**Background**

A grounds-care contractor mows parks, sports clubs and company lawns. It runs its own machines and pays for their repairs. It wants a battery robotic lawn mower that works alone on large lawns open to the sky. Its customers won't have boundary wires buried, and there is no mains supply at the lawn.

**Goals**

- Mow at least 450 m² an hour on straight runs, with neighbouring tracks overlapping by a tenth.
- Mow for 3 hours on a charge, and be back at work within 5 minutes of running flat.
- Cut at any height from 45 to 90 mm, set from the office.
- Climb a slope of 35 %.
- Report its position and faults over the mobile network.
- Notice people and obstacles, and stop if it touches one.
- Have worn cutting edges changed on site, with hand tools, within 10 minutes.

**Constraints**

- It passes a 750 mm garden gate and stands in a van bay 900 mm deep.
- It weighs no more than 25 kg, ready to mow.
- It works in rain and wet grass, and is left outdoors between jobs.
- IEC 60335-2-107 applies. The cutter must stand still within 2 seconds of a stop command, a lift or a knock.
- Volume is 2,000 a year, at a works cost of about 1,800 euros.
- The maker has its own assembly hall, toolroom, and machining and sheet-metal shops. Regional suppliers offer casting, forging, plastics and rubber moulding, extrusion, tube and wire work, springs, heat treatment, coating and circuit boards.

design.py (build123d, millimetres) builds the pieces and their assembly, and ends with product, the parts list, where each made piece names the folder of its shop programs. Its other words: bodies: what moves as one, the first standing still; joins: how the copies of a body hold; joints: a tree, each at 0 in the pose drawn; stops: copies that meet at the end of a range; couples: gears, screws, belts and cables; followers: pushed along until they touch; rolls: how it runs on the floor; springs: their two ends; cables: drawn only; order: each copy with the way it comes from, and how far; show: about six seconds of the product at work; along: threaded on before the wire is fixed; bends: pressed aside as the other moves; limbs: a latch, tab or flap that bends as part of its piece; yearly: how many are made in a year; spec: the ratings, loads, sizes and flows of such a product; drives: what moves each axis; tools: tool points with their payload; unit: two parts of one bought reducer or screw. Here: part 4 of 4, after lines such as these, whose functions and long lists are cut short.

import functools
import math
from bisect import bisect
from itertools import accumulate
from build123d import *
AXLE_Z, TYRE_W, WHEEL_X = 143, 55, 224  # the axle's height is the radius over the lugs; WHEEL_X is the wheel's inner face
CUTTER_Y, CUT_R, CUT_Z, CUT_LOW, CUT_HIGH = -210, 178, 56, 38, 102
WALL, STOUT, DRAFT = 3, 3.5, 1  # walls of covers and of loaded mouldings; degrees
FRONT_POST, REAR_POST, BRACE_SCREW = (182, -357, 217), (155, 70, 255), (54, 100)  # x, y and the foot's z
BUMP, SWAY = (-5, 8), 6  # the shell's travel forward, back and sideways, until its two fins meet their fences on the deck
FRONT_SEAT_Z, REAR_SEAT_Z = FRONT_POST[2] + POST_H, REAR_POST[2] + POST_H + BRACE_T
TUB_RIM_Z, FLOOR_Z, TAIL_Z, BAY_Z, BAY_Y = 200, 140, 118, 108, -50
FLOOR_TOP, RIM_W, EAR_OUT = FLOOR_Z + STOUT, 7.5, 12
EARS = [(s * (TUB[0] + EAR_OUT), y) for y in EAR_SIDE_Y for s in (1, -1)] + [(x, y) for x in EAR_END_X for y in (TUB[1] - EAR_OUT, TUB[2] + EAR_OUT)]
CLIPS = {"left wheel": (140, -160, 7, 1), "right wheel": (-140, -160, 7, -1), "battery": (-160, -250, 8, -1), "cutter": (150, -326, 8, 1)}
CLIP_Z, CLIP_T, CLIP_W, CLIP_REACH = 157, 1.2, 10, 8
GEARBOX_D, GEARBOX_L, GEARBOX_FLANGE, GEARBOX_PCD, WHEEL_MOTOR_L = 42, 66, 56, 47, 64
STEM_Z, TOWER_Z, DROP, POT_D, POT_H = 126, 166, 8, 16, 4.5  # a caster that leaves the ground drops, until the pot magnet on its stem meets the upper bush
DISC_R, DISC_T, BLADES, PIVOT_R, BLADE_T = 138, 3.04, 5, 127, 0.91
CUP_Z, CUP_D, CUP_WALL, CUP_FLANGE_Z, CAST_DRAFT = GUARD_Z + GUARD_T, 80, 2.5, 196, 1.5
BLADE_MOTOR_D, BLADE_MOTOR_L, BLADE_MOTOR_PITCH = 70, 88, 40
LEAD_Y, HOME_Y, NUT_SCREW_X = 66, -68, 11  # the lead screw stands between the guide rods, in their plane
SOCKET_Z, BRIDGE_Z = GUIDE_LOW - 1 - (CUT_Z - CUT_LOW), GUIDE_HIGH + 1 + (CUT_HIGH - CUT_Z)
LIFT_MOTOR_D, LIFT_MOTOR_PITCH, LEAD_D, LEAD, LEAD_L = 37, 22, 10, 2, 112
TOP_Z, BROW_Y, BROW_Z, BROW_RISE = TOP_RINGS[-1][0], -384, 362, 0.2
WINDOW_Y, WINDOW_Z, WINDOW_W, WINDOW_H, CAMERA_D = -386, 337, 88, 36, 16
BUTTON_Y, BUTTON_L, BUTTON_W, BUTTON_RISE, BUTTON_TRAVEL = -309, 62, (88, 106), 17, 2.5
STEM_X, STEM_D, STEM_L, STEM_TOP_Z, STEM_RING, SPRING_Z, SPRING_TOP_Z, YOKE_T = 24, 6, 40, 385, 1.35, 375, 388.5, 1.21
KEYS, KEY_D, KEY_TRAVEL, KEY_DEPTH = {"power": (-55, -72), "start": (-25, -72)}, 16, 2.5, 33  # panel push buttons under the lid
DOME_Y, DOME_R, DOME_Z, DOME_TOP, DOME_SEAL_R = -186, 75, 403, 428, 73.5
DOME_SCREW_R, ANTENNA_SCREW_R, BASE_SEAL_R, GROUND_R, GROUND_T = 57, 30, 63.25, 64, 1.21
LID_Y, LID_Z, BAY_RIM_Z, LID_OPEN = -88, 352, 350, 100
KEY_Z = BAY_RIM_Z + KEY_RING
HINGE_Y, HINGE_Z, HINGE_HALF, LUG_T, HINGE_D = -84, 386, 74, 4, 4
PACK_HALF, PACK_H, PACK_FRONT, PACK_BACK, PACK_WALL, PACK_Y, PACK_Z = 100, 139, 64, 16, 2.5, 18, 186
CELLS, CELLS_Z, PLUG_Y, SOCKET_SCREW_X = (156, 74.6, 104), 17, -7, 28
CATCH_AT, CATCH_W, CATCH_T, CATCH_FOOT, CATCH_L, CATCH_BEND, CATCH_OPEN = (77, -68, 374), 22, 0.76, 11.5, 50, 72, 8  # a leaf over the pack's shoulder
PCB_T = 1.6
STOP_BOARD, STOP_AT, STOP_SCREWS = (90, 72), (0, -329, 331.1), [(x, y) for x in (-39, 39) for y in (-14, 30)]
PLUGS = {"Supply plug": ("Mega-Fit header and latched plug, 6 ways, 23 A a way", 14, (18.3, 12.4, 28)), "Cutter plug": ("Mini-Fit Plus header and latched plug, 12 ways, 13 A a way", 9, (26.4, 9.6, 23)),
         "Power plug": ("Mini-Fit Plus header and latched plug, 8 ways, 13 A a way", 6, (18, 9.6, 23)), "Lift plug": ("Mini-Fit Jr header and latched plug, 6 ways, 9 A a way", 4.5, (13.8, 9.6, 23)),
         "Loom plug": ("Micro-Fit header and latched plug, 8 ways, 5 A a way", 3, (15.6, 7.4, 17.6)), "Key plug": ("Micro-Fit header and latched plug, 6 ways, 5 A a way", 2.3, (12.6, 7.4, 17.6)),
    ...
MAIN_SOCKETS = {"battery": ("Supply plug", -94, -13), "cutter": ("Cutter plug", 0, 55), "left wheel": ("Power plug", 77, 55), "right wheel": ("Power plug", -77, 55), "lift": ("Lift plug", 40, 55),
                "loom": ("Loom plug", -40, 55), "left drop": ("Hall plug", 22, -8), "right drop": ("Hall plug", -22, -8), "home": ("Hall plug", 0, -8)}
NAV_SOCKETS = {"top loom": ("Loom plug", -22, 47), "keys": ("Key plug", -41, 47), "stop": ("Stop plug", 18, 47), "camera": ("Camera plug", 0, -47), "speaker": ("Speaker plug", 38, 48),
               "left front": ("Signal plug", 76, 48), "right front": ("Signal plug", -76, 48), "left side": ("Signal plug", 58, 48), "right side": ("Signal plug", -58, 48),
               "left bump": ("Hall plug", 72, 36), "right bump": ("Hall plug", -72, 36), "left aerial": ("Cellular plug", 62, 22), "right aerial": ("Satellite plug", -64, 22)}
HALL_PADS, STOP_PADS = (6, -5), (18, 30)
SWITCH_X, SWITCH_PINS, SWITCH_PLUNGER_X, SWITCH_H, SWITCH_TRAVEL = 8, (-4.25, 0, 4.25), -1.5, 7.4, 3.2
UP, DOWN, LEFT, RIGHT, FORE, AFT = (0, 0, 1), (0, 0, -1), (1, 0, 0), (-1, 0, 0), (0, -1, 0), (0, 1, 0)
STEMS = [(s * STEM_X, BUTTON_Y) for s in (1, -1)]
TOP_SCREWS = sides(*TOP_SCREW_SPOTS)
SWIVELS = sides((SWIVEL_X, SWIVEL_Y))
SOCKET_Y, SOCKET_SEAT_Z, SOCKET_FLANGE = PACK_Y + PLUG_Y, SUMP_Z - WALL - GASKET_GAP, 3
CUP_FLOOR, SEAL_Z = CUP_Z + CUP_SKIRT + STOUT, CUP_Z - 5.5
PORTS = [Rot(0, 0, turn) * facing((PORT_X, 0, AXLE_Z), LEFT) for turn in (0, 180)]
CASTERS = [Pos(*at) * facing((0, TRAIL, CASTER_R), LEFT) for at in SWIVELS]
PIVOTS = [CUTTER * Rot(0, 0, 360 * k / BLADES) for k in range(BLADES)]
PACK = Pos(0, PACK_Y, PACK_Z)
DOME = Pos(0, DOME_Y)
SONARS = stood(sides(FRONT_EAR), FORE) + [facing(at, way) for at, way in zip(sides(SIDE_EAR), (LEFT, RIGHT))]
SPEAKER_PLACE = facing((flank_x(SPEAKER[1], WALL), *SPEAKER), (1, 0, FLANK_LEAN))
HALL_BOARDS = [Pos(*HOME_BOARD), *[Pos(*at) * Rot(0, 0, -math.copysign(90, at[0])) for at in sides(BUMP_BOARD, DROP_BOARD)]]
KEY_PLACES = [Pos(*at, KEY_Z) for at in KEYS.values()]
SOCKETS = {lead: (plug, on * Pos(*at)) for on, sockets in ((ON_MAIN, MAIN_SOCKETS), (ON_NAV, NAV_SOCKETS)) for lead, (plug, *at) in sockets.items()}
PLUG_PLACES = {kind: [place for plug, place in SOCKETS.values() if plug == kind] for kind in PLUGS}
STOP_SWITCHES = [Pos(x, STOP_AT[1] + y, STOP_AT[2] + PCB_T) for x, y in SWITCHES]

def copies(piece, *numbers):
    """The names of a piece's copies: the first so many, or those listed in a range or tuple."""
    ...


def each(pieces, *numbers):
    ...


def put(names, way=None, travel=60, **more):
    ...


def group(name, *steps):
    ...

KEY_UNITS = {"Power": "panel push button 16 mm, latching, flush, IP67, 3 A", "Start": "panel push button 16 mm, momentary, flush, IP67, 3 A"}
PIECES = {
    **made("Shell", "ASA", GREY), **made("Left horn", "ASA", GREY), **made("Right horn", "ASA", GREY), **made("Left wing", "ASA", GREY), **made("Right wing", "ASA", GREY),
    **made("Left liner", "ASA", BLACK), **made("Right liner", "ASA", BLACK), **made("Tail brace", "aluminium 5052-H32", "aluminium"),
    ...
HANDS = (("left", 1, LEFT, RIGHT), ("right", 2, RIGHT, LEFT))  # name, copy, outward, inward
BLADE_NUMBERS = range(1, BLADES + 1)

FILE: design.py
BODIES = {
    "chassis": ["Tub-1"],
    "shell": each("Shell, Left horn, Right horn, Left wing, Right wing, Left liner, Right liner, Tail brace") + each("Bump magnet, Brace nut, Horn screw", 1, 2)
    + each("Post head, Tail screw, Wing bolt, Wing nut", 1, 2, 3, 4) + copies("Shell washer", 6) + copies("Wing washer", 8),
    **{f"{hand} wheel": each("Drive wheel, Tyre, Wheel hub, Wheel shaft, Axle bearing inner, Wheel washer, Wheel screw", k) for hand, k, _, _ in HANDS},
    **{f"{hand} crook": each("Caster rod, Bearing spacer, Axle washer, Axle screw, Drop magnet, Magnet screw", k) + each("Caster bearing inner, Collar, Collar pin", 2 * k - 1, 2 * k) for hand, k, _, _ in HANDS},
    **{f"{hand} caster": each("Caster half, Caster bearing outer", 2 * k - 1, 2 * k) + each("Caster tread", k) for hand, k, _, _ in HANDS},
    "carrier": each("Motor cup, Blade motor, Spindle seal, Guard, Lead nut, Home magnet") + each("Guide bush, Blade motor screw, Motor seal ring, Motor seal lip, Cup screw", 1, 2, 3, 4)
    + copies("Lead nut screw", 2) + copies("Guard post", 8) + copies("Guard screw", 8) + ["Bellows band-2"],
    "lead screw": ["Lead screw-1"],
    "disc": each("Disc, Cutter hub, Spindle, Spindle washer, Spindle screw") + each("Disc screw, Disc nut, Pivot screw, Pivot nut", *BLADE_NUMBERS),
    **{f"blade {k}": [f"Blade-{k}"] for k in BLADE_NUMBERS},
    "lid": ["Lid-1", "Lid magnet-3", "Lid magnet-4"],
    "button": each("Stop button, Button yoke") + each("Button stem, Stem O-ring, Button insert, Yoke screw", 1, 2),
    **{f"{name} key": each(f"{name.title()} key") for name in KEYS},
    **{f"plunger {k}": [f"Switch plunger-{k}"] for k in (1, 2)},
    "battery": each("Battery case, Battery cover, Cell block, Battery plug") + copies("Battery screw", 6),
}


def spot(place, at=(0, 0, 0)):
    return [round(v, 2) for v in (place * Pos(at)).position]


def joint(name, kind, on, moves, at, axis, **more):
    return {"name": name, "type": kind, "on": on, "moves": moves, "at": list(at), "axis": list(axis), **more}


JOINTS = [
    *[joint(f"{hand} wheel", "hinge", "chassis", f"{hand} wheel", (out[0] * WHEEL_X, 0, AXLE_Z), LEFT) for hand, _, out, _ in HANDS],
    *[joint(f"{hand} swivel", "turn-slide", "chassis", f"{hand} crook", (*SWIVELS[k - 1], FLOOR_Z), DOWN, range=[0, DROP], holds_by="load") for hand, k, _, _ in HANDS],
    *[joint(f"{hand} caster", "hinge", f"{hand} crook", f"{hand} caster", spot(CASTERS[k - 1]), LEFT) for hand, k, _, _ in HANDS],
    joint("lift", "slide", "chassis", "carrier", (0, CUTTER_Y, CUP_FLANGE_Z), UP, range=[CUT_LOW - CUT_Z, CUT_HIGH - CUT_Z]),
    joint("lead screw", "hinge", "chassis", "lead screw", (0, CUTTER_Y + LEAD_Y, BRIDGE_Z), UP),
    joint("spindle", "hinge", "carrier", "disc", (0, CUTTER_Y, CUP_FLOOR), UP),
    *[joint(f"blade {k}", "hinge", "disc", f"blade {k}", spot(PIVOTS[k - 1], (PIVOT_R, 0, CUT_Z)), DOWN, holds_by="load") for k in BLADE_NUMBERS],
    joint("bump", "slide", "chassis", "shell", (0, FRONT_POST[1], FRONT_SEAT_Z), AFT, range=list(BUMP), flexes="Post rubber-1"),  # all four posts bend, and sideways and upward too
    joint("lid", "hinge", "chassis", "lid", (0, HINGE_Y, HINGE_Z), LEFT, range=[0, LID_OPEN], holds_by="hand"),
    joint("stop button", "slide", "chassis", "button", (0, BUTTON_Y, SPRING_Z), DOWN, range=[0, BUTTON_TRAVEL]),
    *[joint(f"{name} key", "slide", "chassis", f"{name} key", (*at, KEY_Z + 2), DOWN, range=[0, KEY_TRAVEL], holds_by=each(f"{name.title()} switch, {name.title()} key")) for name, at in KEYS.items()],
    *[joint(f"stop switch {k}", "slide", "chassis", f"plunger {k}", spot(STOP_SWITCHES[k - 1], (SWITCH_PLUNGER_X, 0, 6)), DOWN, range=[0, SWITCH_TRAVEL]) for k in (1, 2)],
    joint("battery", "slide", "chassis", "battery", (0, PACK_Y, PACK_Z), UP, range=[0, BAY_RIM_Z - PACK_Z + 10], comes_out=True, holds_by="hand", after={"lid": LID_OPEN, "battery catch": CATCH_OPEN}),
]

PLUG_COPIES = {lead: f"{kind}-{PLUG_PLACES[kind].index(place) + 1}" for lead, (kind, place) in SOCKETS.items()}
SOLDERED = {"Main board": [PLUG_COPIES[lead] for lead in MAIN_SOCKETS], "Navigation board": [PLUG_COPIES[lead] for lead in NAV_SOCKETS], "Stop board": copies("Stop switch", 2)}
JOINS = [
    *[[name, seat, "press"] for seat, names in (("Deck-1", copies("Post insert", 4)), ("Stop button-1", copies("Button insert", 2))) for name in names],  # knurled, and melted in
    *[[name, "Tail brace-1", "press"] for name in copies("Brace nut", 2)],
    *[[f"{piece}-{k}", f"{seat}-{k}", "press"] for piece, seat in (("Axle bearing outer", "Motor flange"), ("Axle seal", "Motor flange"), ("Axle bearing inner", "Wheel shaft"), ("Tyre", "Drive wheel")) for k in (1, 2)],
    *[[name, "Tub-1", "press"] for name in copies("Stem bush", 4)], *[[f"Collar pin-{k}", f"Caster rod-{(k + 1) // 2}", "press"] for k in range(1, 5)],
    *[[f"{piece}-{n}", f"Caster half-{k}", "press"] for k in range(1, 5) for piece, n in (("Caster bearing outer", k), ("Caster tread", (k + 1) // 2))],
    *[[name, "Motor cup-1", "press"] for name in copies("Guide bush", 4) + ["Spindle seal-1"]], ["Home magnet-1", "Motor cup-1", "glue"],
    ["Bellows-1", "Tub-1", "press"], ["Bellows band-1", "Bellows-1", "clamp"], ["Bellows band-2", "Motor cup-1", "tie"],  # a band clamps each cuff, the lower on the tub and the upper on the cup
    ["Hinge pin-1", "Top housing-1", "press"],
    *[[name, "Top housing-1", "glue"] for name in copies("Ultrasonic sensor", 4) + each("Camera, Window, Light strip, Speaker") + copies("Lid magnet", 2)],
    *[[name, "Lid-1", "glue"] for name in each("Lid magnet", 3, 4)], *[[name, "Shell-1", "glue"] for name in copies("Bump magnet", 2)],
    *[[name, f"{board}-1", "solder"] for board, names in SOLDERED.items() for name in names],
]


def caster_steps(hand, k):
    a, b = 2 * k - 1, 2 * k
    return [
        group(f"{hand} roller", put(f"Caster half-{a}"), put(f"Caster tread-{k}", RIGHT, 80), put(f"Caster half-{b}", RIGHT), put(each("Caster bearing outer, Caster bearing inner", a), LEFT, 30),
              put(f"Bearing spacer-{k}", RIGHT, 70), put(each("Caster bearing outer, Caster bearing inner", b), RIGHT, 30)),
        group(f"{hand} caster", put(f"Caster rod-{k}"), put(f"Collar-{a}", RIGHT, 80), put(f"Collar pin-{a}", AFT, 20), put(f"Collar-{b}", UP, 80), put(f"Collar pin-{b}", LEFT, 20),
              put(f"@{hand} roller", RIGHT, 90), put(f"Axle washer-{k}", RIGHT, 25), put(f"Axle screw-{k}", RIGHT, 25)),
        put(f"Stem bush-{a}", DOWN, 20), put(f"Stem bush-{b}", UP, 20), put(f"@{hand} caster", DOWN, 90), put(f"Drop magnet-{k}", UP, 40), put(f"Magnet screw-{k}", UP, 25)]


def drive_steps(hand, k, out, into):
    screws = range(4 * k - 3, 4 * k + 1)
    return [
        group(f"{hand} drive", put(f"Motor flange-{k}"), put(each("Axle bearing outer, Axle bearing inner", k), into, 25), put(each("Wheel gearbox, Wheel motor, Wheel shaft", k), into),
              put(f"Axle seal-{k}", out, 40), *[put(each("Gearbox seal ring, Gearbox seal lip", n), out, 30) for n in screws],
              put(copies("Gearbox screw", screws), out, 30), put(f"Port O-ring-{k}", into, 140)),
        put(f"@{hand} drive", out, 150), put(copies("Flange screw", screws), out, 30)]


def wheel_steps(hand, k, out, into):
    return [group(f"{hand} wheel", put(f"Drive wheel-{k}"), put(f"Tyre-{k}", into, 70)), put(f"Wheel hub-{k}", out, 30), put(f"@{hand} wheel", out),
            put(f"Wheel washer-{k}", out, 40), put(f"Wheel screw-{k}", out, 45)]


def wing_steps(hand, k, out, into):
    a, b = 2 * k - 1, 2 * k
    return [put(f"{hand.title()} liner-1", into), put(each("Wing washer", a, b), into, 20), put(each("Wing bolt", a, b), into, 75),
            put(f"{hand.title()} wing-1", out), put(each("Wing washer", a + 4, b + 4), out, 20), put(each("Wing nut", a, b), out, 20)]


ORDER = [
    put("Tub-1"), put("Vent-1", DOWN, 20), put("Vent nut-1", UP, 20),
    *[step for hand, k, _, _ in HANDS for step in caster_steps(hand, k)],
    put(each("Hall board", 1, 4, 5), UP), put(copies("Hall board screw", 2, range(7, 11)), UP, 20),
    group("lift", put("Motor cup-1"), put("Spindle seal-1", DOWN, 15), put(each("Guide bush", 1, 2), UP, 20), put(each("Guide bush", 3, 4), DOWN, 20), put("Home magnet-1", DOWN, 10),
          put(each("Blade motor, Spindle"), UP, 180), *[put(each("Motor seal ring, Motor seal lip", n), DOWN, 20) for n in range(1, 5)], put(copies("Blade motor screw", 4), DOWN, 25),
          put("Lead nut-1", UP, 20), put(copies("Lead nut screw", 2), DOWN, 20), put(copies("Guide rod", 2), UP, 100), put("Lift bridge-1", UP, 130), put(copies("Guide screw", 2), UP, 20),
          put(each("Lift motor, Lead screw"), UP, 120), put(copies("Lift motor screw", 4), DOWN, 15), put("Bellows-1", DOWN, 160), put("Bellows band-2", in_place="tied")),
    put("@lift", UP, 170), put(copies("Bridge screw", 4), UP, 20), put("Bellows band-1", in_place="tied"),
    group("guard", put("Guard-1"), put(copies("Guard post", 8), DOWN, 10), put(copies("Guard screw", 8), UP, 15)),
    put("@guard", DOWN), put(copies("Cup screw", 4), DOWN, 20),
    *[step for hand in HANDS for step in drive_steps(*hand)],
    put(copies("Board standoff", 4), UP), *[put(each("Floor seal ring, Floor seal lip", n), DOWN, 15) for n in range(1, 5)], put(copies("Floor screw", 4), DOWN, 15),
    group("main board", put("Main board-1"), put(SOLDERED["Main board"], UP, 10)), put("@main board", UP), put(copies("Standoff screw", 4) + copies("Main board screw", 4), UP, 15),
    put(each("Wheel lead clip, Power lead clip", 1, 2), UP), put(copies("Clip screw", len(CLIPS)), UP, 20),
    put("Battery socket-1", UP), put(copies("Socket screw", 2), UP, 20), put("Socket gasket-1", UP, 30), put(copies("Drain gasket", 2), UP, 30),
    group("navigation board", put("Navigation board-1"), put(SOLDERED["Navigation board"], UP, 10)),
    group("deck", put("Deck-1"), put(copies("Post insert", 4), UP, 20), put(each("Hall board", 2, 3), DOWN), put(copies("Hall board screw", range(3, 7)), DOWN, 20),
          put("@navigation board", UP, 20), put(copies("Navigation screw", 4), UP, 15)),
    put("Tub seal-1", UP, 160), put("@deck", UP, 180), put(copies("Deck screw", len(EARS)), UP, 25),
    group("button", put("Stop button-1"), put(copies("Button insert", 2), DOWN, 20)),
    group("stop board", put("Stop board-1"), put(each("Stop switch, Switch plunger", 1), UP, 10), put(each("Stop switch, Switch plunger", 2), UP, 10)),
    group("top module", put("Top housing-1"), put(each("Ultrasonic sensor", 1, 2), FORE, 90), put("Ultrasonic sensor-3", LEFT, 70), put("Ultrasonic sensor-4", RIGHT, 70),
          put("Camera-1", AFT, 15), put("Window-1", FORE, 40), put("Speaker-1", RIGHT, 8), put("Light strip-1", UP, 30),
          put(copies("Switch O-ring", 2), UP, 10), *[put(each(f"{kind} switch, {kind} key"), UP, 40) for kind in KEY_UNITS], put(copies("Switch nut", 2), DOWN, 35),
          put(copies("Button spring", 2), UP, 40), put("@button", UP, 50), put(copies("Button stem", 2), DOWN, 140), put(copies("Stem O-ring", 2), DOWN, 10),
          put("Button yoke-1", DOWN, 120), put(copies("Yoke screw", 2), DOWN, 50),
          put("@stop board", DOWN, 110), put(copies("Stop board screw", 4), DOWN, 15), put(copies("Lid magnet", 2), UP, 10),
          put("Battery catch-1", UP), put(copies("Catch screw", 2), UP, 15), put("Base O-ring-1", UP, 10),
          put("Dome base-1", UP, 20), put("Ground plane-1", UP, 30), put("Antenna-1", UP, 40), put(copies("Antenna screw", 4), DOWN, 20), put("Dome O-ring-1", UP, 20), put("Dome-1", UP, 40), put(copies("Dome screw", 4), DOWN, 20)),
    put("Top seal-1", UP, 110), put("Bay gasket-1", UP, 20), put("@top module", UP, 120), put(copies("Top screw", len(TOP_SCREWS)), UP, 25),
    group("cutter", put("Disc-1"), put("Cutter hub-1", DOWN, 20), put(copies("Disc screw", BLADES), DOWN, 20), put(copies("Disc nut", BLADES), UP, 15),
          put(copies("Blade", BLADES), UP, 20), put(copies("Pivot screw", BLADES), DOWN, 15), put(copies("Pivot nut", BLADES), UP, 15)),
    put("@cutter", DOWN, 40), put("Spindle washer-1", DOWN, 15), put("Spindle screw-1", DOWN, 20),
    *[step for hand in HANDS for step in wheel_steps(*hand)],
    *[put(each("Post foot, Post rubber, Post head", k), UP, 20) for k in range(1, 5)],
    group("brace", put("Tail brace-1"), put(copies("Brace nut", 2), DOWN, 10)),
    group("shell", put("Shell-1"), put(copies("Bump magnet", 2), DOWN, 10), *[step for hand in HANDS for step in wing_steps(*hand)], put("@brace", DOWN, 230),
          put(each("Shell washer", 3, 4), UP, 25), put(each("Tail screw", 3, 4), UP, 30)),
    put("@shell", UP, 360), put(each("Left horn, Right horn"), UP), put(each("Shell washer", 1, 2, 5, 6), UP, 25), put(each("Tail screw, Horn screw", 1, 2), UP, 45),
    group("battery", put("Battery case-1"), put("Cell block-1", AFT, 80), put("Battery plug-1", AFT, 30), put("Battery cover-1", AFT, 30), put(copies("Battery screw", 6), FORE, 85)),
    put("@battery", UP, 220), group("lid", put("Lid-1"), put(each("Lid magnet", 3, 4), DOWN, 10)), put("@lid", UP), put("Hinge pin-1", LEFT, 165),
]


CLIP_EYES = {name: (x, y, CLIP_Z + CLIP_T + d / 2) for name, (x, y, d, _) in CLIPS.items()}


def cable(d, *points, ways=(UP, DOWN), on=(), finish="black rubber"):
    """A lead that leaves its first point and enters its last along ways; on names the moving bodies that carry its first points."""
    steps = [(Vector(b) - Vector(a)).normalized() for a, b in zip(points, points[1:])]
    heads = [ways[0], *[FORE if at in CLIP_EYES.values() else (a + b).normalized() for at, a, b in zip(points[1:], steps, steps[1:])], ways[1]]
    bodies = [*on, *["chassis"] * len(points)]
    return {"d": d, "finish": finish, "through": [[body, list(at), [round(v, 3) for v in head]] for body, at, head in zip(bodies, points, heads)]}


def plugged(lead):
    kind, place = SOCKETS[lead]
    return spot(place, (0, 0, PLUGS[kind][2][2]))


def hand_cables(hand, k, out, into):
    def side(*points):
        return [(out[0] * x, y, z) for x, y, z in points]

    return [
        cable(7, spot(PORTS[k - 1], (0, 0, -GEARBOX_L - WHEEL_MOTOR_L)), *side((40, -26, 150), (58, -68, 160), (120, -108, 166)), CLIP_EYES[f"{hand} wheel"], *side((126, -245, 186), (96, -294, 214)),
              plugged(f"{hand} wheel"), ways=(into, DOWN)),
        cable(3, spot(HALL_BOARDS[k], (*HALL_PADS, 0)), *side((150, -246, 215), (112, -250, 218), (96, -250, 244), (97, -262, 270), (88, -286, 289)), plugged(f"{hand} bump"), ways=(DOWN, DOWN)),
        cable(3, spot(HALL_BOARDS[k + 2], (*HALL_PADS, 0)), *side((142, -428, 170), (116, -422, 186), (46, -394, 192)), plugged(f"{hand} drop"), ways=(DOWN, DOWN)),
        cable(3.5, spot(SONARS[k - 1], (0, 0, -22)), *side((104, -288, 324), (116, -308, 292), (118, -350, 282), (90, -348, 296), (70, -296, 298)), plugged(f"{hand} front"), ways=(AFT, DOWN)),
        cable(3.5, spot(SONARS[k + 1], (0, 0, -22)), *side((54, -224, 328), (66, -234, 300), (106, -242, 292), (106, -274, 298), (66, -276, 298)), plugged(f"{hand} side"), ways=(into, DOWN)),
        cable(2.8, spot(DOME, (2 * out[0], 0, TOP_Z + WALL + GROUND_T - 9)), *side((8, -182, 322), (14, -198, 302), (28, -218, 298), (70, -258, 338), (76, -290, 332)),
              plugged(f"{hand} aerial"), ways=(DOWN, DOWN)),
        cable(3, spot(KEY_PLACES[k - 1], (0, 0, -KEY_DEPTH)), (-63 + 14 * k, -100, 286), (-86 + 8 * k, -158, 316), (-62 + 8 * k, -198, 298), (-47 + 4 * k, -278, 298), plugged("keys"), ways=(DOWN, DOWN)),
        cable(3, spot(PACK, (21 * out[0], PLUG_Y, 4.4)), spot(PACK, (36 * out[0], PLUG_Y, CELLS_Z)), ways=(out, UP), on=["battery"] * 2, finish="red plastic" if k == 1 else "black plastic"),
    ]


# The electrics
# The leads in the top module are long enough to lift it and unplug them.
# 25.2 V, 20 A (37 A with all motors at their peaks): cell block (fuse 40 A, protection board, thermistor) > battery plug and socket > battery lead, two wires a pole > fuse 30 A on the main board.
# Logic rail 25.2 V, fuse 2 A: through the loom, the key lead and the power key. With that key out, nothing draws from the pack.
#   Main board: 12 V for the gate drivers; 5 V, 3 A and 3.3 V, 0.5 A for its controller, the motors' sensors and three Hall boards (caster drop left and right, lift home; one lead each).
#   Navigation board: 5 V, 3 A and two rails of 3.3 V, 0.8 A for its computer, RTK receiver, modem and inertial sensor, four ultrasonic sensors, two bump Hall boards, camera, loudspeaker
#   and status light (one lead each), and the antenna (two coaxial leads). It talks to the main board by CAN, through the loom.
# Drive rail 25.2 V: from the fuse through a 40 A relay. The start key pulls in an arming relay, which holds itself through both stop switches, fills the rail's capacitors through 47 ohm
#   from ahead of the power key, and feeds that relay's coil. A stop or the power key drops both until the start key is pressed again; the controller can drop either, and reads the rail to find a welded contact.
#   Wheel motors, 3.2 A each: three MOSFET half bridges each, cut off at 6 A by a shunt and comparator; wheel leads with the Hall sensors' five wires.
#   Blade motor, 10 A: three such half bridges, cut off at 24 A; cutter lead with two wires a phase and a slack loop for the lift.
#   It brakes at 18 A in 1.6 s, at a stop, a bump or a dropped caster; a chopper takes the energy at 32 V.
#   Lift motor, 0.7 A: DRV8871 (limit 0.94 A), lift lead with the encoder's four wires.
CABLES = [
    cable(8, (0, SOCKET_Y - 6, SOCKET_SEAT_Z - 8), (-2, -60, 164), (-78, -92, 180), (-154, -156, 192), CLIP_EYES["battery"], (-156, -298, 172), (-116, -358, 220), plugged("battery"), ways=(FORE, DOWN)),
    cable(8, (-8, CUTTER_Y + 9, CUP_FLOOR + BLADE_MOTOR_L), (2, -217, 210), (34, -252, 226), (54, -268, 224), (120, -280, 176), CLIP_EYES["cutter"], (114, -372, 178), (34, -324, 222),
          plugged("cutter"), on=["carrier"] * 4),
    cable(5, (LIFT_MOTOR_D / 2 - 3, CUTTER_Y + LEAD_Y, BRIDGE_Z + 62), (48, -158, 330), (66, -215, 302), (76, -252, 268), (74, -270, 228), (50, -305, 206), plugged("lift"), ways=(LEFT, DOWN)),
    cable(7, plugged("loom"), (-50, -302, 214), (-64, -272, 238), (-72, -244, 282), (-46, -270, 316), plugged("top loom")),
    cable(3, spot(HALL_BOARDS[0], (*HALL_PADS, PCB_T)), (14, -298, 177), (24, -322, 178), (14, -362, 188), plugged("home")),
    cable(4, (0, WINDOW_Y + 9, WINDOW_Z - 14), (-10, -376, 306), (-44, -360, 298), (-60, -370, 284), (-50, -394, 280), (-12, -390, 294), plugged("camera"), ways=(DOWN, DOWN)),
    cable(3, spot(SPEAKER_PLACE, (0, 0, -5.5)), (108, -148, 318), (118, -205, 280), (96, -262, 280), (52, -276, 302), plugged("speaker"), ways=(RIGHT, DOWN)),
    cable(3.5, spot(Pos(*STOP_AT), (*STOP_PADS, 0)), (22, -316, 316), (27, -346, 317), (29, -364, 302), (28, -345, 286), (19, -302, 298), plugged("stop"), ways=(DOWN, DOWN)),
    *[lead for hand in HANDS for lead in hand_cables(*hand)],
]

CATCH_ROOT = [CATCH_AT[0], CATCH_AT[1] + CATCH_FOOT + 0.5, CATCH_AT[2] - 2]

product = {
    "name": "Robotic lawn mower",
    "yearly": 2000,
    "pieces": PIECES,
    "bodies": BODIES,
    "joins": JOINS,
    "joints": JOINTS,
    "drives": [
        *[{"joint": f"{hand} wheel", "by": each("Wheel motor, Wheel shaft", k), "rated": 8, "peak": 15, "speed": 33 * 6} for hand, k, _, _ in HANDS],
        {"joint": "spindle", "by": each("Blade motor, Spindle"), "rated": 0.64, "peak": 1.5, "speed": 3000 * 6},
        {"joint": "lift", "by": each("Lift motor, Lead screw"), "rated": 200, "peak": 400, "speed": 3.3},
    ],
    "tools": [{"on": "Cutter hub-1", "at": [0, CUTTER_Y, CUT_Z], "payload_kg": 0}],
    "couples": [{"follows": "lead screw", "drive": "lift", "ratio": -360 / LEAD, "between": ["Lead screw-1", "Lead nut-1"], "unit": True}],
    "followers": [{"joint": f"stop switch {k}", "between": [f"Switch plunger-{k}", "Button yoke-1"], "toward": -1} for k in (1, 2)],
    "stops": [
        {"joint": "lift", "at": CUT_LOW - CUT_Z, "between": ["Guide bush-3", "Tub-1"]}, {"joint": "lift", "at": CUT_HIGH - CUT_Z, "between": ["Guide bush-1", "Lift bridge-1"]},
        *[{"joint": f"{hand} swivel.slide", "at": at, "between": pair} for hand, k, _, _ in HANDS for at, pair in ((0, [f"Collar-{2 * k}", f"Stem bush-{2 * k - 1}"]), (DROP, [f"Drop magnet-{k}", f"Stem bush-{2 * k}"]))],
        *[{"joint": "bump", "at": at, "between": ["Shell-1", "Deck-1"]} for at in BUMP],
        *[{"joint": "lid", "at": at, "between": ["Lid-1", "Top housing-1"]} for at in (0, LID_OPEN)],
        {"joint": "stop button", "at": 0, "between": ["Stem O-ring-1", "Top housing-1"]}, {"joint": "stop button", "at": BUTTON_TRAVEL, "between": ["Stop button-1", "Top housing-1"]},
        {"joint": "battery", "at": 0, "between": ["Battery case-1", "Deck-1"]},
    ],
    "springs": [
        {"copy": "Bellows-1", "from": ["chassis", [0, CUTTER_Y, FLOOR_TOP]], "to": ["carrier", [0, CUTTER_Y, CUP_FLANGE_Z]]},  # it only folds, and carries nothing
        *[{"copy": f"Button spring-{k}", "from": ["chassis", [*at, SPRING_Z]], "to": ["button", [*at, SPRING_TOP_Z]]} for k, at in enumerate(STEMS, 1)],
    ],
    "limbs": [{"name": "battery catch", "of": "Battery catch-1", "box": [[CATCH_AT[0] - CATCH_W, CATCH_ROOT[1] - 2, CATCH_AT[2] - CATCH_L], [CATCH_AT[0] + CATCH_W, CATCH_ROOT[1] + CATCH_L, CATCH_ROOT[2]]],
               "at": CATCH_ROOT, "axis": list(RIGHT), "range": [0, CATCH_OPEN]}],
    "bends": [[f"Post rubber-{k}", f"Post head-{k}"] for k in range(1, 5)],
    "rolls": {"along": list(FORE), "wheels": [*[[f"{hand} wheel", f"Tyre-{k}"] for hand, k, _, _ in HANDS], *[[f"{hand} caster", f"Caster tread-{k}"] for hand, k, _, _ in HANDS]]},
    "cables": CABLES,
    "order": ORDER,
    "show": [
        {"move": {"lift": CUT_HIGH - CUT_Z}, "seconds": 1},
        {"move": {"lift": CUT_LOW - CUT_Z, "spindle": 720}, "seconds": 1},
        {"move": {"roll": 600, "spindle": 4320}, "seconds": 1.8, "steady": True},
        {"move": {"bump": BUMP[1], "roll": 600 + BUMP[1]}, "seconds": 0.2},
        {"move": {"bump": 0, "roll": 400, "left swivel.turn": -180, "right swivel.turn": 180, **{f"blade {k}": 180 for k in BLADE_NUMBERS}}, "seconds": 1},
        {"move": {"stop button": BUTTON_TRAVEL}, "seconds": 0.3},
        {"move": {"stop button": 0, "lid": LID_OPEN}, "seconds": 0.7},
        {"move": {"battery catch": CATCH_OPEN, "power key": KEY_TRAVEL}, "seconds": 0.2},
        {"move": {"battery": 120}, "seconds": 0.7},
    ],
    "spec": {"size": [676, 784, DOME_TOP], "grams": 22000, "volts": 25.2, "watts": 340, "run_hours": 3},
}
